We make linear modules for builders of transfer and packaging machines and sell them through dealers. They ask for a small belt-driven linear module, complete with its servo motor.

1. Stroke 200 mm. Payload 5 kg, module lying level, load centred on the carriage, centre of mass up to 30 mm above the table.
2. Top speed 2 m/s, reached from rest within 60 mm at full payload. Repeatability 0.1 mm.
3. Use our stock servo: 200 W, 220 V, 0.64 N m rated, 1.91 N m peak, 3,000 rpm, no brake. It has a 60 mm frame, 50 mm pilot, M5 holes on a 70 mm circle, a keyed 11 by 30 mm shaft, and 78 mm of body behind its mounting face.
4. With motor, at most 570 mm long, 125 mm wide and 80 mm high, and 4 kg.
5. It bolts to 40 mm machine profile with 8 mm slots. Where it bolts down it must be 40 mm wide and take the same M4 to M6 slot nuts.
6. Dealers' tooling plates bolt on with M5 screws at 75 by 66 mm and 22 by 58 mm.
7. End-of-travel signals at 24 V through one M12 socket. No cable may move. A wrong command must not run the load into the end at speed.
8. Dry halls, 5 to 40 °C, carton dust, no washing down.
9. A dealer must be able to change motor, belts and switches with hand keys while the module stays bolted down. Bearings and belts must be catalogue items.
10. 1,000 a year. Works cost at most 420 euros with motor, without the servo drive.

We have machining centres, lathes, sheet-metal and welding shops and an assembly hall. Regular suppliers do castings, mouldings, extrusions, forgings, grinding, heat treatment and surface finishing.

The designer's answer:

**What the motor has to move**

The payload is 5 kg. I allow another 1.2 kg for the carriage, the belt and the inertia of the turning parts. Reaching 2 m/s within 60 mm takes 6.2 × 2² / (2 × 0.06) = 207 N.

The simplest drive puts the motor straight on the belt pulley. With 80 mm of belt per turn it gives 1.91 × 2π / 0.08 = 150 N and needs more than 70 mm even with less to spin, so it fails. With a coupling on its shaft it also sticks out sideways: 42 mm of end block, 30 mm of shaft and 78 mm of motor make 150 mm, against 125 allowed. A planetary gearbox would cure the thrust, but adds length in the same direction, and cost.

A 2:1 toothed-belt stage cures both. It sits in a flat case on the far side of the drive block, and the motor points back across the module, behind the block. Case and motor then take 32.5 + 78.3 = 110.8 mm. The price is length, and there is room for that. At 90% efficiency the peak thrust is 1.91 × 2 × 0.9 × 2π / 0.08 = 270 N, the rated thrust 90 N, and the run-up 46 mm. One motor turn moves the carriage 40 mm, so 3,000 rpm gives exactly 2 m/s.

The main pulley has 16 teeth of 5 mm. Twelve teeth would give only 1.5 m/s. Twenty would cut the peak thrust to 216 N and stretch the run-up to about 57 mm, which leaves little for friction.

**Beam and guide**

A profile rail with a ball carriage would carry far more, but it is dear and wants a milled seat along every beam. The cost aim decides against it. I extrude grooves into two ribs on the beam, lay a hardened 6 mm shaft into each from the side, and roll the lips over. Four catalogue track rollers run outside the shafts and press them into their grooves. Two hang in eccentric bushes, which take out the play.

The beam is 6063-T6, 40 mm wide, with slot 8 in both sides and the underside. Its length follows from the stroke: 98 mm of carriage, 200 of stroke, 5 of overtravel and a 6 mm stop at each end make 320 mm.

The belt's pitch line lies at 44.7 mm and the rollers' middle at 45 mm, so the belt's pull hardly tips the carriage. The payload does. At peak thrust it takes 5 / 6.2 × 270 = 218 N, acting 47 mm above the rollers. Over the 50 mm wheelbase that is 205 N per pair, or about 115 N along each roller's axis with the weight. This is why the table stands only 17 mm above the rollers' middle.

**Belt, pulleys and bearings**

The main belt is AT5, 16 mm wide, polyurethane with steel cords. It returns through a hollow in the beam. Near the drive end the short run takes almost the whole thrust, so I stretch each run to 270 N to keep it from going slack. The tight run then reaches 540 N. Eight teeth are in mesh, which I estimate bear 300 N at top speed. Each belt end lies in ten grooves of a jaw, pressed down by a pad inside a closed sleeve. I estimate 565 N for those ten. Both margins are thin. At 40 °C the aluminium beam also outgrows the steel cords by about 0.09 mm over the 375 mm between the pulleys, which tightens the belt further; how much has to be worked out from its stiffness.

The drive shaft carries up to 540 + 270 = 810 N from the main belt. It is 12 mm C45 in two 6001 bearings, both seated in one bore that is cut in one pass. I size the idler for the same 810 N, so each of its two 698 bearings takes 405 N. Its axle is drawn back by two screws in the end face, with 4.5 mm of take-up.

The short belt is a stock 255 mm length at 3 mm pitch, 15 mm wide, on 24 and 48 teeth. That fixes the centres at 72.6 mm. The motor slides in its plate, 8 mm toward the beam to slip the belt on and 1.5 mm away to stretch it. All pulleys are turned from toothed bar with grooves only 0.02 mm wider than the tooth, for the sake of repeatability.

**How the pieces are made**

At 1,000 a year, beam, carriage and belt holders earn an extrusion die, because most of their section then comes off the press. The end blocks and the motor plate are milled from 6061-T6; casting tools would have to be paid off over few pieces, and the bores would still need machining. The drive shaft, the idler's axle, the main belt's flanges and the spacers are turned. The case cover is folded sheet. Belts, bearings, rollers, guide shafts, switches and screws are bought.

**Stopping, and wires that stand still**

Four inductive switches sit in the beam's near slot. A steel flag on the carriage passes 1.6 mm in front of them. The outer two are limits, 5 mm ahead of the stops. The inner two trip 58 mm ahead: the drive then brakes with 243 to 270 N, which takes 51 to 46 mm from full speed, and from there allows only 250 mm/s toward that stop. At that speed the stops take 6.2 × 0.25² / 2 = 0.2 J. The leads run along the slot, through one oval hole in the beam, to a junction box with the M12 socket. Motor cables plug into the motor. No cable moves with the carriage.

**Assembly and service**

The shafts are rolled in first, then the carriage slides on. The empty drive block is screwed to the beam before its shaft goes in, because its upper two screws lie behind the pulley. The shaft stack, motor plate, idler end and main belt follow, then the motor, the short belt and the cover. The cover's screws are in its top and far end, where a key reaches them with the module bolted down. The motor pulley passes out through the plate's 32 mm slot.

**Check against the brief**

- Stroke: met, 200 mm between limits.
- Payload with its mass 30 mm up: to be tested. The 115 N along each roller is the guide's hardest load in driving. The length left gives the buffers less than the drive's 46 mm to stop the load from full speed, so a hit on them loads the rollers harder, and that must be checked too.
- Speed: met, 2 m/s, but only in the middle of the stroke. Past an inner switch the drive brakes, so full-stroke moves lose some time.
- Run-up: 46 mm against 60 by calculation; the 1.2 kg allowance and the guide's friction, which the sum leaves out, are to be tested.
- Repeatability: to be tested.
- Stock servo: met; its 50 mm pilot sits in a 50.1 mm slot, its four M5 screws reach the nut bars, and its 11 mm shaft is keyed to the pulley. How often it can repeat full-speed moves on 0.64 N m rated is still to be worked out. Without a brake the module must lie level.
- Size: met without the buffers, about 515 by 112 by 71 mm, with screw heads and lead loops. With them the length is still open.
- Mass: met without the buffers, 3.4 kg by estimate. They and the longer beam have 0.6 kg left.
- Mounting: met, 40 mm beam. The slot underneath is 8.2 mm wide between its lips and 16.5 mm inside, and its openings pass M4 to M6 nuts up to 16 by 18 mm. The end blocks are 42 mm wide and stand 0.5 mm clear of the mounting face.
- Tooling holes: met, eight M5 threads at 75 by 66 mm and 22 by 58 mm.
- Signals and still cables: met, four 24 V switches on one M12 socket, all fixed to the frame with their leads.
- Wrong command: missed on mains failure, otherwise to be tested. Braking leaves 7 mm before the stop, or 3.5 ms at full speed, for the delay of switch and drive. That doesn't count on the belts' 10% loss. Without it the 1.55 N m to which braking is limited below gives only 1.55 × 2 × 2π / 0.08 = 243 N and takes 51 mm. Inner switches 53 mm ahead of the stops would then leave only 2 mm, so they sit 5 mm further in. On mains failure only the drive's dynamic brake works. The load can then still reach the stops at speed, so both ends need buffers that take the full 6.2 × 2² / 2 = 12.4 J and the motor's push. Their size and stroke have to be worked out; they add length, of which 55 mm is left.
- Dust and temperature: to be tested. The pulleys' bearings are sealed, the track rollers shielded, and oiled felts wipe the shafts, but there is no cover strip. At 40 °C the aluminium idler pulley opens 0.004 to 0.005 mm more than its bearings, so the loosest pairing, 0.002 mm tight at 20 °C, could creep. I therefore set the outer rings in retaining compound, which makes them harder to replace.
- Service: met with hand keys. But a switch comes out only after those between it and the drive end, and for the main belt the tooling plate may have to come off.
- Catalogue bearings and belts: met, with 6001, 698 and SG15, AT5 and 255-3M-15.
- Cost: not costed; pieces, motor and assembly must be added up against the 420 euros before release. The rolled-in shafts, track rollers and extrusions serve it.

Other weak spots: the drive block's upper screws can't be retightened without pulling the shaft, so they get threadlocker. The belt pulls 11 mm below the four M3 screws that hold each of its ends and pries at them, so each takes about 540 × 15.8 / 4.5 / 4 = 470 N. Whether their clamping force keeps the joint shut under that isn't worked out yet. The motor plate has only 1.4 mm of metal outside its lower screw slots, to be checked with the motor clamped and the short belt stretched. The belt teeth, the 698 bearings at 405 N, the track rollers at 115 N along their axes, and the motor's shaft under the short belt's pull of about 300 N must be checked against the makers' ratings. All these loads are worked out for driving. In braking at peak torque the belts' losses help the motor, so the thrust can reach 1.91 × 2 / 0.9 × 2π / 0.08 = 333 N. That is more than the 300 N I estimate for the teeth in mesh, and it loads the rollers more too. I therefore limit the drive's torque in braking to 1.91 × 0.9² = 1.55 N m, which at 90% efficiency holds the thrust to 270 N and still stops the load in 46 mm. The drive isn't sold with the module, so this setting goes into the manual, with the braking at the inner switches and the 250 mm/s limit.

The model below doesn't have the buffers yet, and I would not release it without them.

design.py (build123d, millimetres) builds the pieces and their assembly, and ends with product, the parts list, where each made piece names the folder of its shop programs. Its other words: bodies: what moves as one, the first standing still; joins: how the copies of a body hold; joints: a tree, each at 0 in the pose drawn; stops: copies that meet at the end of a range; couples: gears, screws, belts and cables; cables: drawn only; order: each copy with the way it comes from, and how far; show: about six seconds of the product at work; stands: false if it is held, hung or bolted down; mounted: what a wall, door or bench holds; in_place: wound, tied or threaded where it sits; carries: the load of its use; yearly: how many are made in a year; spec: the ratings, loads, sizes and flows of such a product; drives: what moves each axis; tools: tool points with their payload; tolerances: datums, sizes and fits that matter, by piece. Part 1 of 2:

FILE: design.py
"""Belt-driven linear module, 40 mm beam, 200 mm stroke, with a 200 W servo folded back over a 2:1 belt stage."""

import math

from build123d import *


X, Y, Z = Vector(1, 0, 0), Vector(0, 1, 0), Vector(0, 0, 1)
SIDES = (-1, 1)
UP = (Align.CENTER, Align.CENTER, Align.MIN)
DOWN = (Align.CENTER, Align.CENTER, Align.MAX)
AHEAD = (Align.MIN, Align.CENTER, Align.MIN)

# Metric coarse threads: pitch, tap drill, clearance hole
PITCH = {2.5: 0.45, 3: 0.5, 4: 0.7, 5: 0.8}
TAP_DRILL = {2.5: 2.05, 3: 2.5, 4: 3.3, 5: 4.2}
CLEAR = {2.5: 2.9, 3: 3.4, 4: 4.5, 5: 5.5}
SINK = {3: 6.72, 4: 8.96}  # heads of ISO 10642
RUN_OUT = 2.5  # pitches of drilled hole under a blind thread
EDGE = 0.5  # chamfer on outer edges and lead-ins
K6, N6 = (0.001, 0.012), (-0.024, -0.011)  # a bearing's turning ring is tight: k6 on the drive shaft, N6 in the idler pulley
SEAT_OVER, SEAT_UNDER = 0.007, 0.018  # both seats are cut to the middle of their limits
SEAT_PLAY = 0.01  # its standing ring slides, so that no fitting force passes the balls: H7 in the drive block, g6 on the idler axle
DOWEL_FIT = 0.02  # tight in the end blocks, free in the beam and the motor plate

# Beam
BEAM_L, BEAM_W, BEAM_H, BEAM_R = 320, 40, 37, 1.5
NECK_W, RAIL_H = 35, 49.5
TROUGH_W, TROUGH_Z = 21.6, 38.5
GUIDE_D, GUIDE_Y, GUIDE_Z = 6, 16.5, 45
GUIDE_L = BEAM_L - 1
GUIDE_MOUTH = GUIDE_D + 0.05  # as extruded: each shaft is laid into its groove from the side
STAKE_AT, STAKE_W, STAKE_DEPTH = 3.6, 0.6, 0.27  # the furrows of the two wheels that then roll the lips over it
SLOT_Z, SLOT_W, SLOT_LIP, SLOT_ROOM, SLOT_DEPTH, SLOT_FLOOR = 24, 8.2, 2.2, 16.5, 9, 9.5  # slot 8 of standard profile
SLOT_STEP_W, SLOT_STEP = 10.6, 0.6
MINI_Z, MINI_W, MINI_LIP, MINI_ROOM, MINI_DEPTH = 8, 3.6, 1, 5.8, 3  # slot for square nuts DIN 562 M3, 5.5 x 1.8
ENTRY_L, ENTRY_W, ENTRY_R, ENTRY_DEPTH, MINI_ENTRY_W = 16, 11, 3, MINI_DEPTH, 6.6  # the near slot's openings pass the switches
NUT_ENTRY_L, NUT_ENTRY_W = 20, 17  # those of the far slot and the mounting slot pass slide-in T-nuts up to 16 wide and 18 long
# Each opening: the way it faces, its middle on the beam's end, its length and its width
ENTRIES = [*[(-Y, Vector(x, -BEAM_W / 2, SLOT_Z), ENTRY_L, ENTRY_W) for x in (0, BEAM_L)],
           *[(Y, Vector(x, BEAM_W / 2, SLOT_Z), NUT_ENTRY_L, NUT_ENTRY_W) for x in (0, BEAM_L)],
           *[(-Z, Vector(x, 0, 0), NUT_ENTRY_L, NUT_ENTRY_W) for x in (0, BEAM_L)],
           *[(s * Y, Vector(BEAM_L, s * BEAM_W / 2, MINI_Z), ENTRY_L, MINI_ENTRY_W) for s in SIDES]]
RETURN_W, RETURN_Z0, RETURN_Z1 = 18, 11, 22.2  # way of the belt's return run
DUCT_W, DUCT_Z0, DUCT_Z1 = 18, 23.8, 31  # hollow in the web
LEAD_X, LEAD_Z, LEAD_HOLE_L, LEAD_HOLE_W, LEAD_BUSH_WALL = 9, 26.6, 13, 5.5, 0.4  # straight through the beam, for the leads with their plugs
PORT_Y, PORT_LOW, PORT_HIGH, PORT_DEPTH = 14, 10, 39.5, 10
CORE_Y, CORE_Z = 5, 35  # screw ports in the web
LOW_PORTS = [(s * PORT_Y, PORT_LOW) for s in SIDES]
IDLER_PORTS = LOW_PORTS + [(s * PORT_Y, PORT_HIGH) for s in SIDES]
CORE_PORTS = [(s * CORE_Y, CORE_Z) for s in SIDES]
DRIVE_PORTS = LOW_PORTS + CORE_PORTS
END_DOWELS = [(s * 12.5, 4.5) for s in SIDES]  # locate each end block on the beam

# Both end blocks
BLOCK_W, BLOCK_H, AXIS_Z = 42, 54.5, 32
BLOCK_Z0 = 0.5  # the blocks stand clear of the beam's mounting face
HEAD_BORE = 7.8
BUMPER_Y, BUMPER_Z, BUMPER_L, BUMPER_AF, BUMPER_STUD, BUMPER_THREAD = 17.5, 52, 6, 4, 4, 5

# Idler end
IDLER_L, IDLER_R, IDLER_X = 58, 5, 30.5
POCKET_X, POCKET_W, POCKET_Z0, POCKET_Z1, POCKET_R = 12, 21.4, 15.5, 49.5, 5
AXLE_D, AXLE_L, AXLE_CHAMFER = 8, 35.6, 1.5
WAY_W, WAY_Y, WAY_X = 8.2, 15.7, 22  # slots in which the axle is drawn back
MOUNT_SEAT, TENSION_SEAT, LOCK_X = 6, 4.5, 7.5
NOTCH_L, NOTCH_DEPTH, NOTCH_R = 3, 8, 2.2
WINDOW_X, WINDOW_L, WINDOW_W, WINDOW_T, WINDOW_R, WINDOW_LEDGE, WINDOW_PLAY = 28, 33, 23, 2, 1.7, 2, 0.15
WINDOW_SCREWS, WINDOW_THREAD = [(s * 13, s * 12.8) for s in SIDES], 5
WINDOW_SEAT, WINDOW_NOTCH = 1.8, 3.4  # the window stands proud, so that the screws' heads clamp its edges
SMALL_BEARING = (8, 19, 6)  # 698-2RS
IDLER_SPIGOT, IDLER_FLANGE_T, IDLER_PLAY, IDLER_FLARE = 21.4, 1.2, 0.06, 0.5  # the flanges slip on, and the spigots' ends are flared over them
IDLER_MOUTH, IDLER_SINK = 19.3, 2.2  # the bearing seats begin behind a wider mouth, clear of the flanges
IDLER_SPACER_D, IDLER_SPACER_NOSE, IDLER_SPACER_BORE, IDLER_SPACER_T, IDLER_SPACER_STEP = 15.5, 10.5, 8.1, 3.1, 0.5
IDLER_RIB = 17  # bore of the rib between the two bearings

# Drive end
DRIVE_L, DRIVE_R = 55, 1
DRIVE_X0 = IDLER_L + BEAM_L
DRIVE_X = DRIVE_X0 + DRIVE_L / 2
BIG_BEARING = (12, 28, 8)  # 6001-2RS
SHAFT_HOLE = 14.5
SEAT_Y, RELIEF_D, RELIEF = 18.5, 24.5, 0.5
BELT_ROOM_D, BELT_ROOM_W = 30, 20  # the bore is widened round the belt, between the bearing seats
STOPPER_D, STOPPER_T, STOPPER_L, STOPPER_GRIP = 9.5, 0.8, 5, 0.16  # soft plugs in the two screw holes that cross that room
MOUTH_W, MOUTH_R, MOUTHS = 19, 3.4, [(15.5, 23), (41.5, 51)]
DRIVE_SEAT = 8  # wall under the heads of the block's screws
FACE_PCD, FACE_THREAD, DOWEL_D, DOWEL_DRILL, DOWEL_DEPTH = 40, 7, 4, 3.8, 6
FACE_SCREWS = [(FACE_PCD / 2 * math.cos(math.radians(a)), FACE_PCD / 2 * math.sin(math.radians(a))) for a in (30, 150, 210, 330)]
FACE_DOWELS = [(s * FACE_PCD / 2, 0) for s in SIDES]
SHAFT_HEAD_D, SHAFT_BORE = 14, 9
SHAFT_D, SHAFT_PLAY, SHAFT_HEAD_T, SHAFT_BORE_L, SHAFT_THREAD = 12, 0.03, 2, 9, 8
KEY_W, KEY_L, KEY_SEAT, KEY_HUB = 4, 12, 2.5, 1.8  # DIN 6885 A 4 x 4
HUB_D, FLANGE_D, DRIVE_FLANGE_T = 16.5, 27.4, 1
SLIP_BORE, DRIVE_BORE, DISC_HOLE = SHAFT_D + 0.1, SHAFT_D + 0.03, SHAFT_D + 0.2
END_FLOAT = 0.2  # keeps the plate from loading the bearings against each other
RING_D, RING_T = BIG_BEARING[1] - 0.1, BLOCK_W / 2 - SEAT_Y - END_FLOAT

# Belts: pitch, pitch line over the pulley's rim, back, and the forms of tooth and groove
# A form is height, root and tip of an AT tooth, or height and width of a round HTD tooth. All pulleys have zero-gap grooves
AT5 = dict(pitch=5, line=0.61, back=1.5, wide=16, tooth=(1.2, 3.62, 2.5), groove=(1.2, 3.64, 2.52))
M3 = dict(pitch=3, line=0.38, back=1.2, wide=15, tooth=(1.1, 1.7), groove=(1.14, 1.72))
MAIN_W, LARGE_W, TIP_R = AT5["wide"] + 1, M3["wide"] + 1, 0.3
MAIN_TEETH, LARGE_TEETH, MOTOR_TEETH, CENTRES = 16, 48, 24, 72.6  # the short belt has 85 teeth
LEAD = MAIN_TEETH * AT5["pitch"]
IDLER_W = MAIN_W + 2 * IDLER_FLANGE_T
IDLER_SEAT_Y = IDLER_W / 2 - IDLER_SINK
FLANGE_L = SEAT_Y - BIG_BEARING[2] - MAIN_W / 2

# Case
CASE_L, CASE_H, CASE_D, SHEET, BEND_R = 136, 61, 32.5, 1.21, 1.21
RIM_GAP, CORNER_GAP, PLATE_PLAY = 0.3, 0.15, 0.4  # the cover seats on the plate's top and far end; the play is on the other two sides
PLATE_T, PLATE_CORNER, PLATE_HOLE = 7, 2, 18
PLATE_L, PLATE_H = CASE_L - 2 * SHEET - PLATE_PLAY, CASE_H - 2 * SHEET - PLATE_PLAY
CASE_X = DRIVE_X0 + CASE_L / 2
COVER_SCREW_X, COVER_SCREW_Y, COVER_THREAD = 42.5, 4.5, 4.5
COVER_SCREW_Z = 12  # the second pair is in the far end, where a key reaches it with the module bolted down
COVER_SCREWS = [(Vector(s * COVER_SCREW_X, CASE_H / 2), Y) for s in SIDES] + [(Vector(CASE_L / 2, s * COVER_SCREW_Z), X) for s in SIDES]
SLACK, TAKE_UP = 8, 1.5  # how far the motor slides toward the beam, and away from it
PILOT_SLOT_DEPTH, PULLEY_SLOT = 3.2, 32
BAR_L, BAR_W, BAR_T, BAR_R = 60, 8, 6.35, 2
LOBE_W, LOBE_TOP, LOBE_FOOT = 4.5, 18, 32  # a screw through the slot in its lobe keeps each nut bar on the plate
DISC_D, DISC_Y, END_WASHER_D, WASHER_T = 50, 29, 18.5, 3
SPIGOT_D, SPIGOT_L, STACK_GAP = SHAFT_D - 0.05, 2.2, 0.8  # the end washer centres the outer disc and stays off the shaft's end
LARGE_Y = DISC_Y + SHEET
SHAFT_END = LARGE_Y + LARGE_W + SHEET - SPIGOT_L - STACK_GAP
MOTOR_PULLEY_L, SET_SCREW_AT = 22, 18.8  # keyed, and flush with the motor shaft's tip; two set screws outboard of the belt keep it there
KEYS = (0, LARGE_Y + EDGE + KEY_L / 2)  # middles of the two keys along the drive shaft
# The plate's origin is on the drive shaft, in the face that meets the block, and its y points down
PLATE_MIDDLE = (CASE_X - DRIVE_X + PLATE_PLAY / 2, -PLATE_PLAY / 2)
PLATE_THREADS = [(Vector(CASE_X - DRIVE_X + at.X - SHEET * way.X, SHEET * way.Y - at.Y, COVER_SCREW_Y), Vector(way.X, -way.Y)) for at, way in COVER_SCREWS]
SLOT_MIDDLE, SLOT_SPAN = CENTRES + (TAKE_UP - SLACK) / 2, SLACK + TAKE_UP
FOLD = BEND_R + SHEET
COVER_D = CASE_D - RIM_GAP
COVER_END_W = CASE_H - 2 * (SHEET + CORNER_GAP)

# Servo motor, 200 W in the 60 mm frame: pilot 50, four holes on a 70 mm circle, shaft 11 x 30 with a 4 mm key
MOTOR_X, MOTOR_Y = DRIVE_X + CENTRES, BLOCK_W / 2
MOTOR_W, MOTOR_FLANGE, MOTOR_FRAME_L, MOTOR_L, MOTOR_FLAT, MOTOR_COVE = 60, 7, 58, 76, 17, 19.5
MOTOR_PILOT, MOTOR_PILOT_H, MOTOR_HOLES = 50, 3, 49.5
MOTOR_SHAFT_D, MOTOR_SHAFT_L, MOTOR_KEY_L, MOTOR_KEY_AT = 11, 30, 20, 19.5
MOTOR_SCREWS = [(sx * MOTOR_HOLES / 2, sz * MOTOR_HOLES / 2) for sx in SIDES for sz in SIDES]
PILOT_SLOT, MOTOR_BORE = MOTOR_PILOT + 0.1, MOTOR_SHAFT_D + 0.01
ROTOR_TURN = 180 / MOTOR_TEETH  # as its pulley meshes with the short belt
KEEPER_IN = LOBE_W / 2
KEEPERS = [(SLOT_MIDDLE, s * (MOTOR_HOLES / 2 - KEEPER_IN)) for s in SIDES]
ROTOR_D, ROTOR_Y0, ROTOR_Y1 = 28, 12, 44
CAP_SCREWS = [(s * x, s * z) for x, z in ((-17, 23.5), (26, 15.5)) for s in SIDES]
CAP_POCKET, CAP_EDGE, CAP_BOSS, CAP_BOSS_H, MOTOR_THREAD = 4, 2.2, 47, 2, 7.5
PLUG_Y, PLUG_L, PLUG_W, PLUG_LUG, PLUG_FOOT, PLUG_H = -61, 28, 23, 8, 2.5, 8.5
PLUG_SCREWS = [(-(PLUG_W + PLUG_LUG - 1) / 2, PLUG_Y + s * 7.5) for s in SIDES]
NAMEPLATE_W, NAMEPLATE_LOW, NAMEPLATE_HIGH = 43, 12, 16.5

# Carriage
CAR_X, CAR_L, CAR_W, CAR_Z0, CAR_Z1 = 225.5, 98, 80, 39.5, 62
DECK_W, DECK_DROP, DECK_Z = 30, 1, 50.5
TUNNEL_W, TUNNEL_RELIEF = 36.2, 7.2
BAY_L, BAY_R = 21, 3
CLAMP_WAY_Z = 51.8  # the deck is raised over the belt clamps
TABLE_HOLES = [(sx * x, sy * y) for x, y in ((37.5, 33), (11, 29)) for sx in SIDES for sy in SIDES]
TABLE_THREAD = 10
SIDE_HOLES, SIDE_HOLE_Z, SIDE_THREAD = (-44, 0, 44), 56, 6
ROLLER_D, ROLLER_W, ROLLER_BORE, ROLLER_REACH, ROLLER_RING = 17, 8, 5, 10.5, 8.4  # SG15 track roller
ROLLER_SHIELD = (13, 0.3)  # across, and how far it lies below the rings' faces
ROLLER_X, ROLLER_Y, ROLLER_POCKET = 25, GUIDE_Y + ROLLER_REACH, 20
ROLLERS = [(sx * ROLLER_X, sy * ROLLER_Y) for sy in SIDES for sx in SIDES]
SPACER_D, SPACER_NOSE, SPACER_STEP = 14, 8, 0.5  # a thick hardened washer, which bridges the eccentric's bore
ROLLER_ROOF = CLAMP_WAY_Z + 0.2
SPACER_BORE = ROLLER_BORE + 0.3
SPACER_T = ROLLER_ROOF - GUIDE_Z - ROLLER_W / 2
RECESS_D, RECESS_Z = 18, 56
BUSH_D, BUSH_T, PIN_HOLE, PIN_SPAN, PIN_DEPTH = 17, 5, 2.5, 12, 3
BUSH_BORE, BUSH_SHANK, BUSH_PLAY, THROW = 9, RECESS_Z - ROLLER_ROOF - 0.3, 0.04, 0.75
BUSHES = [(x + THROW, y) for x, y in ROLLERS if y < 0]  # the eccentrics stand at the middle of their throw
WIPER_X, WIPER_T, WIPER_SLOT, WIPER_Y, WIPER_Z0, WIPER_Z1, WIPER_PRESS = 41.5, 7, 5.8, 35.5, 41, 48.5, 0.4
NIPPLE_Y, NIPPLE_Z, NIPPLE_AF, NIPPLE_H = 33, 44.5, 6, 4
FLAG_W, FLAG_TOP, FLAG_SHELF, FLAG_Y, FLAG_END, FLAG_SCREW_X, FLAG_SCREW_Z, FLAG_THREAD = 16, 53, 37.5, 21.2, 18, 4.5, 47.5, 5

# Belt clamps, measured inward from the carriage's end. Each holder is a closed sleeve, in which the belt lies on a toothed jaw;
# four set screws along its roof press a steel pad on the belt's back, and the jaw's heel takes the pull to the sleeve's end
BELT_LAND = AXIS_Z + LEAD / (2 * math.pi) - AT5["line"]
CLAMP_X, SLEEVE_END, SLEEVE_W, SLEEVE_Z0, SLEEVE_Z1 = -2, 44, 20.4, 39.3, 51
HEAD_X, HEAD_W, HEAD_Z0, HEAD_Z1, HEAD_R = 12, 29.2, 51.5, 60.5, 3.5
HOLDER_SCREWS, HOLDER_SCREW_Z, HOLDER_THREAD = (-10.5, -3.5, 3.5, 10.5), 56, 8
BORE_W, JAW_W, JAW_Z, JAW_END, HEEL_Z = 16.6, 16.2, 41.2, 48.7, 39.5
JAW_GROOVES = [1.5 + k * AT5["pitch"] for k in range(10)]
FREE_TOOTH = JAW_GROOVES[0] - AT5["pitch"]  # the belt's first tooth outside the clamp; the jaw's nose is cut to its flank
JAW_SCREWS, CLAMP_SQUEEZE, PAD_PLAY = (1.5, 9, 25, 39), 0.1, 0.3
PAD_Z = BELT_LAND + AT5["back"] - CLAMP_SQUEEZE
BORE_Z1 = PAD_Z + SHEET + PAD_PLAY

# Motor: N m rated and at peak, rpm. The belts pass 90%
MOTOR_RATED, MOTOR_PEAK, MOTOR_RPM, EFFICIENCY = 0.64, 1.91, 3000, 0.9
RATIO = LARGE_TEETH / MOTOR_TEETH
THRUST = RATIO * EFFICIENCY * 2000 * math.pi / LEAD  # N at the carriage for each N m of the motor
# Near an end the short run of the main belt takes almost all of the thrust, so each run is stretched with the whole peak thrust.
# The eight teeth in mesh bear 300 N at top speed, and the ten in each jaw 565 N
PRETENSION = round(MOTOR_PEAK * THRUST)
TIGHT_RUN = 2 * PRETENSION

# Travel: the carriage's middle on the two stops, and the way from each limit to its stop
STOPS = [IDLER_L + BUMPER_L + CAR_L / 2, DRIVE_X0 - BUMPER_L - CAR_L / 2]
TRAVEL = [x - CAR_X for x in STOPS]
OVERTRAVEL, BRAKE_WAY = 5, 53  # 1.55 N m stops the full payload from top speed in 46 mm, or 51 without the belts' losses; the rest is for the signal's delay

# Switches in the near slot; each trips as the flag's edge reaches its middle. The outer two are the limits, and the inner two
# start the braking ahead of them
TRIPS = [OVERTRAVEL - FLAG_W / 2, OVERTRAVEL + BRAKE_WAY - FLAG_W / 2]
SWITCHES = [STOPS[0] + way for way in TRIPS] + [STOPS[1] - way for way in reversed(TRIPS)]
SWITCH_L, SWITCH_FACE, SWITCH_BACK, SWITCH_SCREW, SWITCH_FOOT = 22, 19.6, 13.8, 6, 10
LEAD_HOLE_X = DRIVE_X0 - LEAD_X
BOX_X, BOX_L, BOX_W, BOX_H, BOX_TONGUE, BOX_SEAT = 322, 58, 16, 20, 0.8, 12
SOCKETS, SOCKET_DEPTH, SOCKET_GRIP = (-23, -11, 11, 23), 5, 0.04
LEAD_PLUG_L, LEAD_PLUG_W, LEAD_PLUG_T, LEAD_PLUG_KEY = 13, 7, 3.4, 0.8


def facing(at, way, x_dir=None):
    """A place whose z points along way."""
    return Location(Plane(origin=at, z_dir=way, x_dir=x_dir or (Y if abs(way.X) > 0.5 else X)))


def drilled_depth(size, depth):
    return depth + RUN_OUT * PITCH[size]


def blind(d, depth):
    Cylinder(d / 2, depth, align=DOWN, mode=Mode.SUBTRACT)


def tapped(size, depth):
    blind(size, depth)
    blind(TAP_DRILL[size], drilled_depth(size, depth))


def lead_in(d, size=EDGE):
    Cone(d / 2, d / 2 + size, size, align=DOWN, mode=Mode.SUBTRACT)


def dowel_hole():
    blind(DOWEL_D - DOWEL_FIT, DOWEL_DEPTH)
    blind(DOWEL_DRILL, DOWEL_DEPTH + 1)
    lead_in(DOWEL_D - DOWEL_FIT, 0.3)


def half_section(points):
    """A section of (radius, z) points, to be revolved about z."""
    with BuildSketch(Plane.XZ) as section:
        with BuildLine():
            Polyline(*points, close=True)
        make_face()
    return section.sketch


def mirrored_outline(half):
    """An outline that is symmetric about its second axis."""
    with BuildSketch() as outline:
        with BuildLine():
            Polyline(*half, *[(-a, b) for a, b in reversed(half)], close=True)
        make_face()
    return outline.sketch


def pitch_radius(belt, teeth):
    return teeth * belt["pitch"] / (2 * math.pi)


def rim_radius(belt, teeth):
    return round(pitch_radius(belt, teeth) - belt["line"], 2)


def tooth_form(high, root, tip=None):
    """A belt's tooth or a pulley's groove, pointing along -x from the origin."""
    with BuildSketch() as form:
        if tip:
            Polygon((-high, -tip / 2), (0, -root / 2), (0.1, -root / 2), (0.1, root / 2), (0, root / 2), (-high, tip / 2), align=None)
        else:
            with Locations((root / 2 - high, 0)):
                Circle(root / 2)
    return form.sketch


def pulley_section(belt, teeth):
    """Toothed bar, which is sold with its grooves cut to size, with a tooth on +x."""
    rim, groove = rim_radius(belt, teeth), tooth_form(*belt["groove"])
    with BuildSketch() as section:
        Circle(rim)
        with PolarLocations(rim, teeth, start_angle=180 / teeth):
            add(groove, mode=Mode.SUBTRACT)
        fillet([v for v in section.vertices() if abs(math.hypot(v.X, v.Y) - rim) < 0.001 and abs(v.Y) > 0.001], TIP_R)
    return section.sketch


# ---------------------------------------------------------------- beam


def t_slot():
    """Slot 8, with its mouth on the first axis and its floor above."""
    back = SLOT_DEPTH - (SLOT_ROOM - SLOT_FLOOR) / 2
    return mirrored_outline([(SLOT_STEP_W / 2, 0), (SLOT_STEP_W / 2, SLOT_STEP), (SLOT_W / 2, SLOT_STEP), (SLOT_W / 2, SLOT_LIP),
                             (SLOT_ROOM / 2, SLOT_LIP), (SLOT_ROOM / 2, back), (SLOT_FLOOR / 2, SLOT_DEPTH)])


def mini_slot():
    return mirrored_outline([(MINI_W / 2, 0), (MINI_W / 2, MINI_LIP), (MINI_ROOM / 2, MINI_LIP), (MINI_ROOM / 2, MINI_DEPTH)])


def beam_section(rolled=True):
    """The section, with its screw ports at the core size of M4: as extruded, or with the lips rolled over the guide shafts."""
    outline = mirrored_outline([(BEAM_W / 2, 0), (BEAM_W / 2, BEAM_H), (NECK_W / 2, BEAM_H), (NECK_W / 2, RAIL_H),
                                (TROUGH_W / 2, RAIL_H), (TROUGH_W / 2, TROUGH_Z)])
    slot, mini = t_slot(), mini_slot()
    with BuildSketch() as section:
        add(outline)
        fillet(section.vertices().group_by(Axis.Y)[0], BEAM_R)
        fillet([v for v in section.vertices() if v.Y > BEAM_H - 1], EDGE)
        with Locations(Location(), *[Location((s * BEAM_W / 2, SLOT_Z), 90 * s) for s in SIDES]):
            add(slot, mode=Mode.SUBTRACT)
        with Locations(*[Location((s * BEAM_W / 2, MINI_Z), 90 * s) for s in SIDES]):
            add(mini, mode=Mode.SUBTRACT)
        with Locations((0, (RETURN_Z0 + RETURN_Z1) / 2)):
            RectangleRounded(RETURN_W, RETURN_Z1 - RETURN_Z0, 1, mode=Mode.SUBTRACT)
        with Locations((0, (DUCT_Z0 + DUCT_Z1) / 2)):
            RectangleRounded(DUCT_W, DUCT_Z1 - DUCT_Z0, 1, mode=Mode.SUBTRACT)
        if rolled:
            with Locations(*[(s * GUIDE_Y, GUIDE_Z) for s in SIDES]):
                Circle(GUIDE_D / 2, mode=Mode.SUBTRACT)
            with Locations(*[(sy * NECK_W / 2, GUIDE_Z + sz * STAKE_AT) for sy in SIDES for sz in SIDES]):
                Polygon((STAKE_DEPTH, 0), (0, STAKE_W / 2), (-STAKE_DEPTH, 0), (0, -STAKE_W / 2), align=None, mode=Mode.SUBTRACT)
        else:
            with Locations(*[(s * (GUIDE_Y - GUIDE_D / 2 + GUIDE_MOUTH), GUIDE_Z) for s in SIDES]):
                SlotOverall(2 * GUIDE_MOUTH, GUIDE_MOUTH, mode=Mode.SUBTRACT)
        with Locations(*sorted({*IDLER_PORTS, *DRIVE_PORTS})):
            Circle(TAP_DRILL[4] / 2, mode=Mode.SUBTRACT)
    return section.sketch


def make_beam(rolled=True):
    with BuildPart() as beam:
        extrude(Plane.YZ * beam_section(rolled), BEAM_L)
        with Locations(*[facing((0, y, z), -X) for y, z in IDLER_PORTS], *[facing((BEAM_L, y, z), X) for y, z in DRIVE_PORTS]):
            blind(4, PORT_DEPTH)
        with Locations(*[facing((x, y, z), way) for x, way in ((0, -X), (BEAM_L, X)) for y, z in END_DOWELS]):
            blind(DOWEL_D + DOWEL_FIT, DOWEL_DEPTH + 1)
            lead_in(DOWEL_D + DOWEL_FIT, 0.3)
        for way, at, long, wide in ENTRIES:
            with BuildSketch(Plane(facing(at, way))):
                RectangleRounded(2 * long, wide, ENTRY_R)
            extrude(amount=-ENTRY_DEPTH, mode=Mode.SUBTRACT)
        with BuildSketch(Plane(facing((BEAM_L - LEAD_X, 0, LEAD_Z), Y))):
            SlotOverall(LEAD_HOLE_L, LEAD_HOLE_W)
        extrude(amount=BEAM_W / 2, both=True, mode=Mode.SUBTRACT)
    return beam.part


def make_guide_shaft():
    with BuildPart() as shaft:
        Cylinder(GUIDE_D / 2, GUIDE_L, align=UP)
        chamfer(shaft.edges().filter_by(GeomType.CIRCLE), EDGE)
    return shaft.part


# ---------------------------------------------------------------- idler end


def make_idler_block():
    with BuildPart() as block:
        with Locations((0, 0, BLOCK_Z0)):
            Box(IDLER_L, BLOCK_W, BLOCK_H - BLOCK_Z0, align=AHEAD)
        fillet(block.edges().filter_by(Axis.Y).group_by(Axis.X)[0].sort_by(Axis.Z)[-1], IDLER_R)
        chamfer([e for f in block.faces().filter_by(Axis.Y) for e in f.edges()], EDGE)
        with BuildSketch(Plane.YZ.offset(IDLER_L)):
            with Locations((0, (POCKET_Z0 + POCKET_Z1) / 2)):
                RectangleRounded(POCKET_W, POCKET_Z1 - POCKET_Z0, POCKET_R)
        extrude(amount=POCKET_X - IDLER_L, mode=Mode.SUBTRACT)
        with BuildSketch(Plane.YZ.offset(IDLER_L)):
            with Locations((0, AXIS_Z)):
                SlotCenterToCenter(2 * WAY_Y, WAY_W)
        extrude(amount=WAY_X - IDLER_L, mode=Mode.SUBTRACT)
        with BuildSketch(*[Plane(facing((IDLER_L, s * BLOCK_W / 2, SLOT_Z), s * Y)) for s in SIDES]):
            RectangleRounded(2 * NOTCH_L, ENTRY_W, NOTCH_R)
        extrude(amount=-NOTCH_DEPTH, mode=Mode.SUBTRACT)
        top = Plane.XY.offset(BLOCK_H).shift_origin((WINDOW_X, 0, BLOCK_H))
        with BuildSketch(top):
            RectangleRounded(WINDOW_L, WINDOW_W, WINDOW_R)
            with Locations(*[(x, y - math.copysign(WINDOW_NOTCH / 2, y)) for x, y in WINDOW_SCREWS]):
                SlotCenterToCenter(WINDOW_NOTCH, WINDOW_NOTCH, rotation=90)
        extrude(amount=-WINDOW_SEAT, mode=Mode.SUBTRACT)
        with BuildSketch(top):
            RectangleRounded(WINDOW_L - 2 * WINDOW_LEDGE, WINDOW_W - 2 * WINDOW_LEDGE, WINDOW_R)
        extrude(amount=POCKET_Z1 - POCKET_R - BLOCK_H, mode=Mode.SUBTRACT)
        with Locations(*[(WINDOW_X + x, y, BLOCK_H - WINDOW_SEAT) for x, y in WINDOW_SCREWS]):
            tapped(2.5, WINDOW_THREAD)
        with Locations(*[facing((0, y, z), -X) for y, z in IDLER_PORTS]):
            CounterBoreHole(CLEAR[4] / 2, HEAD_BORE / 2, MOUNT_SEAT, IDLER_L)
        with Locations(*[facing((0, s * PORT_Y, AXIS_Z), -X) for s in SIDES]):
            CounterBoreHole(CLEAR[4] / 2, HEAD_BORE / 2, TENSION_SEAT, WAY_X)
        with Locations(*[facing((LOCK_X, s * BLOCK_W / 2, AXIS_Z), s * Y) for s in SIDES]):
            blind(3, BLOCK_W / 2 - PORT_Y)
        with Locations(*[facing((IDLER_L, s * BUMPER_Y, BUMPER_Z), X) for s in SIDES]):
            tapped(2.5, BUMPER_THREAD)
        with Locations(*[facing((IDLER_L, y, z), X) for y, z in END_DOWELS]):
            dowel_hole()
    return block.part


def window_outline():
    with BuildSketch() as outline:
        RectangleRounded(WINDOW_L - 2 * WINDOW_PLAY, WINDOW_W - 2 * WINDOW_PLAY, WINDOW_R)
    return outline.sketch


def make_window():
    with BuildPart() as window:
        extrude(window_outline(), WINDOW_T)
    return window.part


def make_idler_axle():
    with BuildPart() as axle:
        Cylinder((AXLE_D - SEAT_PLAY) / 2, AXLE_L)
        chamfer(axle.edges().filter_by(GeomType.CIRCLE), AXLE_CHAMFER)
        with Locations(*[facing((0, 0, s * PORT_Y), X) for s in SIDES]):
            Hole(4 / 2)
    return axle.part


def make_idler_pulley(flared=True):
    _, seat, width = SMALL_BEARING
    with BuildPart() as pulley:
        extrude(pulley_section(AT5, MAIN_TEETH), MAIN_W / 2, both=True)
        Cylinder(IDLER_SPIGOT / 2, IDLER_W)
        Hole(IDLER_RIB / 2)
        with Locations(*[facing((0, 0, s * IDLER_W / 2), s * Z) for s in SIDES]):
            if flared:
                Cone(IDLER_SPIGOT / 2, IDLER_SPIGOT / 2 + IDLER_FLARE, IDLER_FLARE, align=DOWN)
                lead_in(IDLER_MOUTH, IDLER_FLARE)
            blind(IDLER_MOUTH, IDLER_SINK)
            blind(seat - SEAT_UNDER, IDLER_SINK + width)
            with Locations((0, 0, -IDLER_SINK)):
                lead_in(seat - SEAT_UNDER, (IDLER_MOUTH - seat) / 2)
    return pulley.part


def ring(outer, inner, thick):
    with BuildPart() as piece:
        Cylinder(outer / 2, thick, align=UP)
        Hole(inner / 2)
    return piece.part


def make_idler_flange():
    with BuildPart() as flange:
        Cylinder(FLANGE_D / 2, IDLER_FLANGE_T, align=UP)
        with Locations((0, 0, IDLER_FLANGE_T)):
            CounterSinkHole((IDLER_SPIGOT + IDLER_PLAY) / 2, IDLER_SPIGOT / 2 + IDLER_FLARE, counter_sink_angle=90)
    return flange.part


def make_idler_spacer():
    """Its nose bears on the inner ring only; its rim bridges the axle's slot in the pocket's wall."""
    with BuildPart() as spacer:
        Cylinder(IDLER_SPACER_NOSE / 2, IDLER_SPACER_T, align=UP)
        with Locations((0, 0, IDLER_SPACER_STEP)):
            Cylinder(IDLER_SPACER_D / 2, IDLER_SPACER_T - IDLER_SPACER_STEP, align=UP)
        Hole(IDLER_SPACER_BORE / 2)
    return spacer.part


# ---------------------------------------------------------------- drive end


def make_drive_block():
    middle = DRIVE_L / 2
    with BuildPart() as block:
        with Locations((0, 0, BLOCK_Z0)):
            Box(DRIVE_L, BLOCK_W, BLOCK_H - BLOCK_Z0, align=AHEAD)
        fillet(block.edges().filter_by(Axis.Y).group_by(Axis.X)[-1], DRIVE_R)
        chamfer([e for f in block.faces().filter_by(Axis.Y) for e in f.edges()], EDGE)
        with Locations(facing((middle, BLOCK_W / 2, AXIS_Z), Y)):
            blind(BIG_BEARING[1] + SEAT_PLAY, BLOCK_W / 2 + SEAT_Y)
            blind(RELIEF_D, BLOCK_W / 2 + SEAT_Y + RELIEF)
            blind(SHAFT_HOLE, BLOCK_W)
            lead_in(BIG_BEARING[1] + SEAT_PLAY)
        with Locations(facing((middle, -BLOCK_W / 2, AXIS_Z), -Y)):
            lead_in(SHAFT_HOLE)
        with Locations(facing((middle, BELT_ROOM_W / 2, AXIS_Z), Y)):
            blind(BELT_ROOM_D, BELT_ROOM_W)
        with BuildSketch(Plane.YZ):
            for z0, z1 in MOUTHS:
                with Locations((0, (z0 + z1) / 2)):
                    RectangleRounded(MOUTH_W, z1 - z0, MOUTH_R)
        extrude(amount=middle, mode=Mode.SUBTRACT)
        with Locations(*[facing((DRIVE_L, y, z), X) for y, z in DRIVE_PORTS]):
            CounterBoreHole(CLEAR[4] / 2, HEAD_BORE / 2, DRIVE_L - DRIVE_SEAT, DRIVE_L)
        with Locations(*[facing((middle + x, s * BLOCK_W / 2, AXIS_Z + z), s * Y) for x, z in FACE_SCREWS for s in SIDES]):
            tapped(3, FACE_THREAD)
        with Locations(*[facing((middle + x, s * BLOCK_W / 2, AXIS_Z + z), s * Y) for x, z in FACE_DOWELS for s in SIDES],
                       *[facing((0, y, z), -X) for y, z in END_DOWELS]):
            dowel_hole()
        with Locations(*[facing((0, s * BUMPER_Y, BUMPER_Z), -X) for s in SIDES]):
            tapped(2.5, BUMPER_THREAD)
    return block.part


def drive_shaft_outline():
    """(radius, z) from the head to the far end; the two bearing seats are k6, the rest is a slip fit."""
    seat, slip = (SHAFT_D + SEAT_OVER) / 2, (SHAFT_D - SHAFT_PLAY) / 2
    head, back = SHAFT_HEAD_D / 2, -SEAT_Y - SHAFT_HEAD_T
    return [(head - 0.3, back), (head, back + 0.3), (head, -SEAT_Y), (seat, -SEAT_Y), (seat, SEAT_Y), (slip, SEAT_Y + EDGE),
            (slip, SHAFT_END - EDGE), (slip - EDGE, SHAFT_END)]


def make_drive_shaft():
    outline = drive_shaft_outline()
    with BuildPart() as shaft:
        revolve(half_section([(0, outline[0][1]), *outline, (0, SHAFT_END)]), Axis.Z)
        with Locations(facing((0, 0, -SEAT_Y - SHAFT_HEAD_T), -Z)):
            blind(SHAFT_BORE, SHAFT_BORE_L)
        with Locations((0, 0, SHAFT_END)):
            tapped(4, SHAFT_THREAD)
        with BuildSketch(Plane.YZ.offset(SHAFT_D / 2)):
            with Locations(*[(0, z) for z in KEYS]):
                SlotOverall(KEY_L, KEY_W, rotation=90)
        extrude(amount=-KEY_SEAT, mode=Mode.SUBTRACT)
    return shaft.part


def keyed_pulley(belt, teeth, long, bore, shaft):
    """The keyway lies under a tooth."""
    with BuildPart() as pulley:
        extrude(pulley_section(belt, teeth), long)
        Hole(bore / 2)
        with Locations(facing((0, 0, 0), -Z), (0, 0, long)):
            lead_in(bore)
        Box(shaft / 2 + KEY_HUB, KEY_W, long, align=AHEAD, mode=Mode.SUBTRACT)
    return pulley.part


def make_drive_pulley():
    return keyed_pulley(AT5, MAIN_TEETH, MAIN_W, DRIVE_BORE, SHAFT_D)


def make_large_pulley():
    return keyed_pulley(M3, LARGE_TEETH, LARGE_W, SHAFT_D, SHAFT_D)


def make_drive_flange():
    with BuildPart() as flange:
        Cylinder(FLANGE_D / 2, DRIVE_FLANGE_T, align=UP)
        Cylinder(HUB_D / 2, FLANGE_L, align=UP)
        Hole(SLIP_BORE / 2)
    return flange.part


def make_bearing_ring():
    return ring(RING_D, RELIEF_D, RING_T)


def make_shaft_spacer():
    return ring(HUB_D, SLIP_BORE, DISC_Y - SEAT_Y)


def make_flange_disc():
    return ring(DISC_D, DISC_HOLE, SHEET)


def make_end_washer():
    with BuildPart() as washer:
        Cylinder(END_WASHER_D / 2, WASHER_T, align=UP)
        Cylinder(SPIGOT_D / 2, SPIGOT_L, align=DOWN)
        with Locations((0, 0, WASHER_T)):
            CounterSinkHole(CLEAR[4] / 2, SINK[4] / 2, counter_sink_angle=90)
    return washer.part


def make_motor_pulley():
    blank = keyed_pulley(M3, MOTOR_TEETH, MOTOR_PULLEY_L, MOTOR_BORE, MOTOR_SHAFT_D)
    with BuildPart() as pulley:
        add(blank)
        with Locations(*[facing(Z * SET_SCREW_AT, -way) for way in (X, Y)]):
            blind(3, pitch_radius(M3, MOTOR_TEETH))
    return pulley.part


# ---------------------------------------------------------------- case


def make_motor_plate():
    with BuildPart() as plate:
        with BuildSketch() as outline:
            with Locations(PLATE_MIDDLE):
                Rectangle(PLATE_L, PLATE_H)
            chamfer(outline.vertices(), PLATE_CORNER)
            Circle(PLATE_HOLE / 2, mode=Mode.SUBTRACT)
            with Locations(*FACE_DOWELS):
                Circle((DOWEL_D + DOWEL_FIT) / 2, mode=Mode.SUBTRACT)
            with Locations((SLOT_MIDDLE, 0)):
                SlotCenterToCenter(SLOT_SPAN, PULLEY_SLOT, mode=Mode.SUBTRACT)
                with Locations(*MOTOR_SCREWS):
                    SlotCenterToCenter(SLOT_SPAN, CLEAR[5], mode=Mode.SUBTRACT)
        extrude(amount=PLATE_T)
        with BuildSketch():
            with Locations((SLOT_MIDDLE, 0)):
                SlotCenterToCenter(SLOT_SPAN, PILOT_SLOT)
        extrude(amount=PILOT_SLOT_DEPTH, mode=Mode.SUBTRACT)
        with Locations(*[(x, y, PLATE_T) for x, y in FACE_SCREWS]):
            CounterSinkHole(CLEAR[3] / 2, SINK[3] / 2, counter_sink_angle=90)
        with Locations(*[facing(at, way) for at, way in PLATE_THREADS]):
            tapped(2.5, COVER_THREAD)
        with Locations(*[(x, y, PLATE_T) for x, y in KEEPERS]):
            Hole(4 / 2)
    return plate.part


def nut_bar_corners():
    """Half of the outline, from the lobe round one end."""
    return [(LOBE_TOP / 2, -BAR_W / 2 - LOBE_W), (LOBE_FOOT / 2, -BAR_W / 2), (BAR_L / 2, -BAR_W / 2), (BAR_L / 2, BAR_W / 2)]


def make_nut_bar():
    outline = mirrored_outline(nut_bar_corners())
    with BuildPart() as bar:
        with BuildSketch() as face:
            add(outline)
            fillet(face.vertices(), BAR_R)
            with Locations(*[(s * MOTOR_HOLES / 2, 0) for s in SIDES]):
                Circle(5 / 2, mode=Mode.SUBTRACT)
            with Locations((0, -KEEPER_IN)):
                SlotCenterToCenter(SLOT_SPAN, CLEAR[4], mode=Mode.SUBTRACT)
        extrude(amount=BAR_T)
    return bar.part


def channel_section(width):
    """A sheet with both edges folded up, as far as the ends of its bends."""
    with BuildSketch() as section:
        with Locations((0, 2 * FOLD)):
            RectangleRounded(width, 4 * FOLD, FOLD)
            RectangleRounded(width - 2 * SHEET, 4 * FOLD - 2 * SHEET, BEND_R, mode=Mode.SUBTRACT)
        Rectangle(width, FOLD, align=(Align.CENTER, Align.MIN), mode=Mode.INTERSECT)
    return section.sketch


def make_case_cover():
    with BuildPart() as cover:
        extrude(Plane.YZ * channel_section(CASE_H), CASE_L / 2 - FOLD, both=True)
        extrude(Plane.XZ * channel_section(CASE_L), CASE_H / 2 - FOLD, both=True)
        with Locations(*[(0, s * (CASE_H - SHEET) / 2, FOLD) for s in SIDES]):
            Box(CASE_L, SHEET, COVER_D - FOLD, align=UP)
        with Locations(*[(s * (CASE_L - SHEET) / 2, 0, FOLD) for s in SIDES]):
            Box(SHEET, COVER_END_W, COVER_D - FOLD, align=UP)
        with Locations(*[facing(at + Z * (CASE_D - COVER_SCREW_Y), way) for at, way in COVER_SCREWS]):
            blind(CLEAR[2.5], SHEET)
    return cover.part


# ---------------------------------------------------------------- carriage


def carriage_section(stock=0):
    """The extruded section; stock is left on the table, which is milled."""
    outline = mirrored_outline([(TROUGH_W / 2, CLAMP_WAY_Z), (TROUGH_W / 2, DECK_Z), (TUNNEL_W / 2, DECK_Z), (TUNNEL_W / 2, CAR_Z0), (CAR_W / 2, CAR_Z0),
                                (CAR_W / 2, CAR_Z1 + stock), (DECK_W / 2, CAR_Z1 + stock), (DECK_W / 2, CAR_Z1 - DECK_DROP)])
    with BuildSketch() as section:
        add(outline)
        fillet(section.vertices().group_by(Axis.Y)[0], EDGE)
        with Locations(*[(s * GUIDE_Y, GUIDE_Z) for s in SIDES]):
            Circle(TUNNEL_RELIEF / 2, mode=Mode.SUBTRACT)
    return section.sketch


def make_carriage():
    with BuildPart() as carriage:
        extrude(Plane.YZ * carriage_section(), CAR_L / 2, both=True)
        with BuildSketch(Plane.XY.offset(CAR_Z1)):
            with Locations(*[(s * CAR_L / 2, 0) for s in SIDES]):
                RectangleRounded(2 * BAY_L, DECK_W, BAY_R)
        extrude(amount=DECK_Z - CAR_Z1, mode=Mode.SUBTRACT)
        chamfer([e for f in carriage.faces().filter_by(Axis.Z).group_by(Axis.Z)[-1] for e in f.edges()], EDGE)
        with BuildSketch(Plane.XY.offset(CAR_Z0)):
            with Locations(*[(s * ROLLER_X, 0) for s in SIDES]):
                SlotCenterToCenter(2 * ROLLER_Y, ROLLER_POCKET, rotation=90)
        extrude(amount=ROLLER_ROOF - CAR_Z0, mode=Mode.SUBTRACT)
        with BuildSketch(Plane.XY.offset(CAR_Z0)):
            with Locations(*[(s * WIPER_X, 0) for s in SIDES]):
                SlotCenterToCenter(2 * WIPER_Y, WIPER_SLOT, rotation=90)
        extrude(amount=WIPER_Z1 - CAR_Z0, mode=Mode.SUBTRACT)
        with Locations(*[(x, y, CAR_Z1) for x, y in BUSHES]):
            blind(RECESS_D, CAR_Z1 - RECESS_Z)
            blind(BUSH_BORE, CAR_Z1 - DECK_Z)
        with Locations(*[(x, y, CAR_Z1) for x, y in ROLLERS if y > 0]):
            blind(5, CAR_Z1 - DECK_Z)
        with Locations(*[(x, y, CAR_Z1) for x, y in TABLE_HOLES]):
            tapped(5, TABLE_THREAD)
        with Locations(*[facing((x, -CAR_W / 2, SIDE_HOLE_Z), -Y) for x in SIDE_HOLES]):
            tapped(4, SIDE_THREAD)
        with Locations(*[facing((s * FLAG_SCREW_X, -CAR_W / 2, FLAG_SCREW_Z), -Y) for s in SIDES]):
            tapped(2.5, FLAG_THREAD)
        with Locations(*[facing((sx * CAR_L / 2, sy * NIPPLE_Y, NIPPLE_Z), sx * X) for sx in SIDES for sy in SIDES]):
            blind(4, CAR_L / 2 - WIPER_X)
        with Locations(*[facing((s * (CAR_L / 2 - BAY_L), y, HOLDER_SCREW_Z), s * X) for s in SIDES for y in HOLDER_SCREWS]):
            tapped(3, HOLDER_THREAD)
    return carriage.part


def make_eccentric_bush():
    with BuildPart() as bush:
        Cylinder(BUSH_D / 2, BUSH_T, align=UP)
        Cylinder((BUSH_BORE - BUSH_PLAY) / 2, BUSH_SHANK, align=DOWN)
        chamfer([bush.edges().filter_by(GeomType.CIRCLE).sort_by(Axis.Z)[k] for k in (0, -1)], EDGE)
        with Locations((-THROW, 0, 0)):
            Hole(5 / 2)
        with Locations(*[(0, s * PIN_SPAN / 2, BUSH_T) for s in SIDES]):
            blind(PIN_HOLE, PIN_DEPTH)
    return bush.part


def make_roller_spacer():
    with BuildPart() as spacer:
        Cylinder(SPACER_D / 2, SPACER_T - SPACER_STEP, align=UP)
        Cylinder(SPACER_NOSE / 2, SPACER_T, align=UP)
        Hole(SPACER_BORE / 2)
    return spacer.part


def wiper_outline():
    """About the middle of the guide shaft, on which the notch presses."""
    with BuildSketch() as outline:
        with Locations((TUNNEL_W / 2 - GUIDE_Y, WIPER_Z0 - GUIDE_Z)):
            Rectangle(WIPER_Y - TUNNEL_W / 2, WIPER_Z1 - WIPER_Z0, align=Align.MIN)
        Circle(GUIDE_D / 2 - WIPER_PRESS, mode=Mode.SUBTRACT)
    return outline.sketch


def make_wiper():
    with BuildPart() as wiper:
        extrude(wiper_outline(), WIPER_T / 2, both=True)
    return wiper.part


def holder_section():
    """The extruded section: the sleeve, and over it the head."""
    outline = mirrored_outline([(SLEEVE_W / 2, SLEEVE_Z0), (SLEEVE_W / 2, HEAD_Z0), (HEAD_W / 2, HEAD_Z0), (HEAD_W / 2, HEAD_Z1)])
    with BuildSketch() as section:
        add(outline)
        fillet([v for v in section.vertices() if not SLEEVE_Z1 < v.Y < HEAD_Z1 - 1], EDGE)
        with Locations((0, (JAW_Z + BORE_Z1) / 2)):
            RectangleRounded(BORE_W, BORE_Z1 - JAW_Z, 0.2, mode=Mode.SUBTRACT)
    return section.sketch


def make_belt_holder():
    with BuildPart() as holder:
        extrude(Plane.YZ.offset(CLAMP_X) * holder_section(), SLEEVE_END - CLAMP_X)
        with BuildSketch(Plane.XY.offset(SLEEVE_Z1)) as round_the_head:
            Rectangle(2 * SLEEVE_END, 2 * HEAD_W)
            with Locations((HEAD_X, 0)):
                Rectangle(BAY_L - HEAD_X, HEAD_W, align=(Align.MIN, Align.CENTER), mode=Mode.SUBTRACT)
            fillet([v for v in round_the_head.vertices() if abs(v.X - BAY_L) < 0.01], HEAD_R)
        extrude(amount=HEAD_Z1 - SLEEVE_Z1, mode=Mode.SUBTRACT)
        with Locations(*[(x, 0, SLEEVE_Z1) for x in JAW_SCREWS]):
            blind(3, SLEEVE_Z1 - BORE_Z1)
        with Locations(*[facing((HEAD_X, y, HOLDER_SCREW_Z), -X) for y in HOLDER_SCREWS]):
            Hole(CLEAR[3] / 2)
    return holder.part


def make_belt_jaw():
    groove = tooth_form(*AT5["groove"])
    with BuildPart() as jaw:
        with BuildSketch(Plane.XZ):
            Polygon((CLAMP_X, JAW_Z), (SLEEVE_END, JAW_Z), (SLEEVE_END, HEEL_Z), (JAW_END, HEEL_Z), (JAW_END, BELT_LAND), (CLAMP_X, BELT_LAND), align=None)
            with Locations(*[Location((x, BELT_LAND), 90) for x in (FREE_TOOTH, *JAW_GROOVES)]):
                add(groove, mode=Mode.SUBTRACT)
        extrude(amount=JAW_W / 2, both=True)
    return jaw.part


def make_belt_pad():
    with BuildPart() as pad:
        with BuildSketch(Plane.XY.offset(PAD_Z)):
            with Locations(((CLAMP_X + JAW_END) / 2, 0)):
                RectangleRounded(JAW_END - CLAMP_X, JAW_W, EDGE)
        extrude(amount=SHEET)
    return pad.part


def flag_section():
    """Down the carriage's side, in under it, and down again in front of the switches."""
    side = -CAR_W / 2
    outer = [(side - SHEET, FLAG_SHELF), (-FLAG_Y, FLAG_SHELF + SHEET)]
    inner = [(side, FLAG_SHELF + SHEET), (-FLAG_Y - SHEET, FLAG_SHELF)]
    with BuildSketch() as section:
        with BuildLine():
            Polyline((side - SHEET, FLAG_TOP), outer[0], inner[1], (-FLAG_Y - SHEET, FLAG_END), (-FLAG_Y, FLAG_END), outer[1], inner[0],
                     (side, FLAG_TOP), close=True)
        make_face()
        for corners, radius in ((outer, FOLD), (inner, BEND_R)):
            fillet([section.vertices().sort_by_distance(corner)[0] for corner in corners], radius)
    return section.sketch


def make_flag():
    with BuildPart() as flag:
        extrude(Plane.YZ * flag_section(), FLAG_W / 2, both=True)
        with Locations(*[facing((s * FLAG_SCREW_X, -CAR_W / 2 - SHEET, FLAG_SCREW_Z), -Y) for s in SIDES]):
            blind(CLEAR[2.5], SHEET)
    return flag.part


# ---------------------------------------------------------------- bought parts


def timing_belt(belt, first, second, centres):
    """A belt over a pulley of first teeth at the origin and one of second teeth on +x, with a gap on -x."""
    r1, r2 = pitch_radius(belt, first), pitch_radius(belt, second)
    lean = math.asin((r1 - r2) / centres)
    wrap, span = r1 * (math.pi / 2 + lean), centres * math.cos(lean)
    half = wrap + span + r2 * (math.pi / 2 - lean)
    count = round(2 * half / belt["pitch"])

    def place(run):
        """On the pitch line, with x pointing outward."""
        side, run = (1, run) if run <= half else (-1, 2 * half - run)
        if run <= wrap:
            angle = math.pi - run / r1
            at = Vector(r1 * math.cos(angle), r1 * math.sin(angle))
        elif run <= wrap + span:
            angle = math.pi / 2 - lean
            at = Vector(r1 * math.sin(lean), r1 * math.cos(lean)) + Vector(math.cos(lean), -math.sin(lean)) * (run - wrap)
        else:
            angle = (half - run) / r2
            at = Vector(centres + r2 * math.cos(angle), r2 * math.sin(angle))
        return Location((at.X, side * at.Y), side * math.degrees(angle))

    def loop(offset):
        a, b, n = r1 + offset, r2 + offset, Vector(math.sin(lean), math.cos(lean))
        with BuildSketch() as face:
            with BuildLine():
                ThreePointArc((a * n.X, a * n.Y), (-a, 0), (a * n.X, -a * n.Y))
                Line((a * n.X, -a * n.Y), (centres + b * n.X, -b * n.Y))
                ThreePointArc((centres + b * n.X, -b * n.Y), (centres + b, 0), (centres + b * n.X, b * n.Y))
                Line((centres + b * n.X, b * n.Y), (a * n.X, a * n.Y))
            make_face()
        return face.sketch

    land, tooth = -belt["line"], tooth_form(*belt["tooth"])
    back, inside = loop(land + belt["back"]), loop(land)
    with BuildPart() as piece:
        with BuildSketch():
            add(back)
            add(inside, mode=Mode.SUBTRACT)
            with Locations(*[place((k + 0.5) * 2 * half / count) * Pos(land, 0) for k in range(count)]):
                add(tooth)
        extrude(amount=belt["wide"] / 2, both=True)
    return piece.part


def make_main_belt():
    return timing_belt(AT5, MAIN_TEETH, MAIN_TEETH, DRIVE_X - IDLER_X)


def make_short_belt():
    return timing_belt(M3, LARGE_TEETH, MOTOR_TEETH, CENTRES)

def motor_section():
    """A square with a cove along each corner, through which the screws are reached."""
    half = MOTOR_W / 2
    corner = [(half, MOTOR_FLAT), (half - 3, MOTOR_COVE), (MOTOR_COVE, MOTOR_COVE), (MOTOR_COVE, half - 3), (MOTOR_FLAT, half)]
    outline = mirrored_outline([(a, -b) for a, b in reversed(corner)] + corner)
    with BuildSketch() as section:
        add(outline)
        fillet([v for v in section.vertices() if max(abs(v.X), abs(v.Y)) < MOTOR_COVE + 0.1], 4.5)
    return section.sketch


def make_motor_frame():
    with BuildPart() as frame:
        extrude(Plane.XZ * motor_section(), MOTOR_FRAME_L)
        with BuildSketch(Plane.XZ):
            RectangleRounded(MOTOR_W, MOTOR_W, 4)
            with Locations(*MOTOR_SCREWS):
                Circle(CLEAR[5] / 2, mode=Mode.SUBTRACT)
        extrude(amount=MOTOR_FLANGE)
        with Locations(facing((0, 0, 0), Y)):
            Cylinder(MOTOR_PILOT / 2, MOTOR_PILOT_H, align=UP)
        with Locations(facing((0, MOTOR_PILOT_H, 0), Y)):
            blind(MOTOR_SHAFT_D + 0.1, MOTOR_PILOT_H + MOTOR_FRAME_L - 2)
        with Locations(facing((0, 1 - ROTOR_Y0, 0), Y)):
            blind(ROTOR_D + 1, ROTOR_Y1 - ROTOR_Y0 + 2)
        with Locations(*[facing((x, -MOTOR_FRAME_L, z), -Y) for x, z in CAP_SCREWS], (*PLUG_SCREWS[1], MOTOR_W / 2)):
            blind(2.5, MOTOR_THREAD)
    return frame.part


def make_motor_shaft():
    with BuildPart() as shaft:
        with Locations((0, 0, MOTOR_SHAFT_L)):
            Cylinder(MOTOR_SHAFT_D / 2, MOTOR_SHAFT_L + MOTOR_FRAME_L - 3, align=DOWN)
        chamfer(shaft.edges().sort_by(Axis.Z)[-1], EDGE)
        with Locations((0, 0, -ROTOR_Y0)):
            Cylinder(ROTOR_D / 2, ROTOR_Y1 - ROTOR_Y0, align=DOWN)
        with BuildSketch(Plane.YZ.offset(MOTOR_SHAFT_D / 2)):
            with Locations((0, MOTOR_KEY_AT)):
                SlotOverall(MOTOR_KEY_L, KEY_W, rotation=90)
        extrude(amount=-KEY_SEAT, mode=Mode.SUBTRACT)
    return shaft.part


def make_motor_cap():
    end = Plane.XZ.offset(MOTOR_L)
    with BuildPart() as cap:
        extrude(Plane.XZ.offset(MOTOR_FRAME_L) * motor_section(), MOTOR_L - MOTOR_FRAME_L)
        chamfer(cap.faces().sort_by(Axis.Y)[0].edges(), CAP_EDGE)
        with Locations(end):
            Cone(CAP_BOSS / 2, CAP_BOSS / 2 - CAP_BOSS_H, CAP_BOSS_H, align=UP)
            with Locations(*CAP_SCREWS):
                CounterBoreHole(CLEAR[2.5] / 2, 3.3, CAP_POCKET)
        with Locations((*PLUG_SCREWS[0], MOTOR_W / 2)):
            blind(2.5, MOTOR_THREAD)
    return cap.part


def make_motor_plug():
    """The housing of the power and encoder sockets, which open toward the flange."""
    with BuildPart() as plug:
        with BuildSketch(Plane.XY.offset(MOTOR_W / 2)):
            with Locations((-PLUG_LUG / 2, PLUG_Y)):
                RectangleRounded(PLUG_W + PLUG_LUG, PLUG_L, 4)
        extrude(amount=PLUG_FOOT)
        with BuildSketch(Plane.XY.offset(MOTOR_W / 2 + PLUG_FOOT)):
            with Locations((0, PLUG_Y)):
                RectangleRounded(PLUG_W, PLUG_L, 4)
        extrude(amount=PLUG_H - PLUG_FOOT, taper=8)
        fillet(plug.faces().sort_by(Axis.Z)[-1].edges(), 1.5)
        with Locations(*[facing((s * 4.2, PLUG_Y + PLUG_L / 2, (MOTOR_W + PLUG_H) / 2 - 0.5), Y) for s in SIDES]):
            Box(7, 4, 6, align=DOWN, mode=Mode.SUBTRACT)
        with Locations(*[(x, y, MOTOR_W / 2) for x, y in PLUG_SCREWS]):
            Hole(CLEAR[2.5] / 2)
    return plug.part


def make_motor_nameplate():
    with BuildPart() as plate:
        with BuildSketch(Plane.XZ.offset(MOTOR_L + CAP_BOSS_H)) as outline:
            Polygon(*[(s * NAMEPLATE_W / 2, -NAMEPLATE_LOW) for s in SIDES], (0, NAMEPLATE_HIGH), align=None)
            fillet(outline.vertices(), 3)
        extrude(amount=0.3)
    return plate.part


def make_roller_ring():
    with BuildPart() as roller:
        Cylinder(ROLLER_D / 2, ROLLER_W)
        Hole(ROLLER_RING / 2 + 0.05)
        Torus(ROLLER_REACH, GUIDE_D / 2, mode=Mode.SUBTRACT)
        with Locations(*[facing((0, 0, s * ROLLER_W / 2), s * Z) for s in SIDES]):
            blind(*ROLLER_SHIELD)
    return roller.part


def bearing_rings(sizes, land):
    bore, outside, width = sizes
    return ring(land, bore, width), ring(outside, land + 0.6, width)


def parallel_key(shaft, long):
    with BuildPart() as key:
        with BuildSketch(Plane.YZ.offset(shaft / 2 - KEY_SEAT)):
            SlotOverall(long, KEY_W, rotation=90)
        extrude(amount=KEY_W)
    return key.part


def make_key():
    return parallel_key(SHAFT_D, KEY_L)


def make_motor_key():
    return parallel_key(MOTOR_SHAFT_D, MOTOR_KEY_L)


def make_hole_plug():
    with BuildPart() as plug:
        Cylinder((HEAD_BORE + STOPPER_GRIP) / 2, STOPPER_L, align=DOWN)
        chamfer(plug.edges().sort_by(Axis.Z)[0], EDGE)
        Cylinder(STOPPER_D / 2, STOPPER_T, align=UP)
    return plug.part


def make_dowel():
    with BuildPart() as dowel:
        Cylinder(DOWEL_D / 2, 2 * DOWEL_DEPTH, align=UP)
        chamfer(dowel.edges().filter_by(GeomType.CIRCLE), 0.4)
    return dowel.part


def hexagon(across, z):
    with BuildSketch(Plane.XY.offset(z)) as section:
        RegularPolygon(across / 2, 6, major_radius=False)
    return section.sketch


def make_stop_bolt():
    with BuildPart() as bolt:
        extrude(hexagon(BUMPER_AF, 0), BUMPER_L - 2)
        Cylinder(2.5 / 2, BUMPER_STUD, align=DOWN)
    return bolt.part


def make_stop_tip():
    with BuildPart() as tip:
        with Locations((0, 0, BUMPER_L)):
            Cylinder(BUMPER_AF / 2 - 0.1, 2, align=DOWN)
        fillet(tip.edges().sort_by(Axis.Z)[-1], EDGE)
    return tip.part


def make_nipple():
    with BuildPart() as nipple:
        extrude(hexagon(NIPPLE_AF, 0), NIPPLE_H)
        Cylinder(4 / 2, 4, align=DOWN)
        with Locations((0, 0, NIPPLE_H)):
            CounterSinkHole(0.6, 2, counter_sink_angle=120)
    return nipple.part


def make_switch():
    """Its foot passes the slot's opening and slides behind the lips; its set screw lifts it against them."""
    lip = BEAM_W / 2 - SLOT_LIP
    with BuildPart() as switch:
        with Locations((0, 0, SWITCH_BACK)):
            Box(SWITCH_L, SLOT_W - 0.3, SWITCH_FACE - SWITCH_BACK, align=UP)
        with Locations((SWITCH_SCREW, 0, SWITCH_BACK)):
            Box(SWITCH_FOOT, ENTRY_W - 0.4, lip - SWITCH_BACK, align=UP)
        with Locations((SWITCH_SCREW, 0, SWITCH_FACE)):
            Hole(3 / 2)
    return switch.part
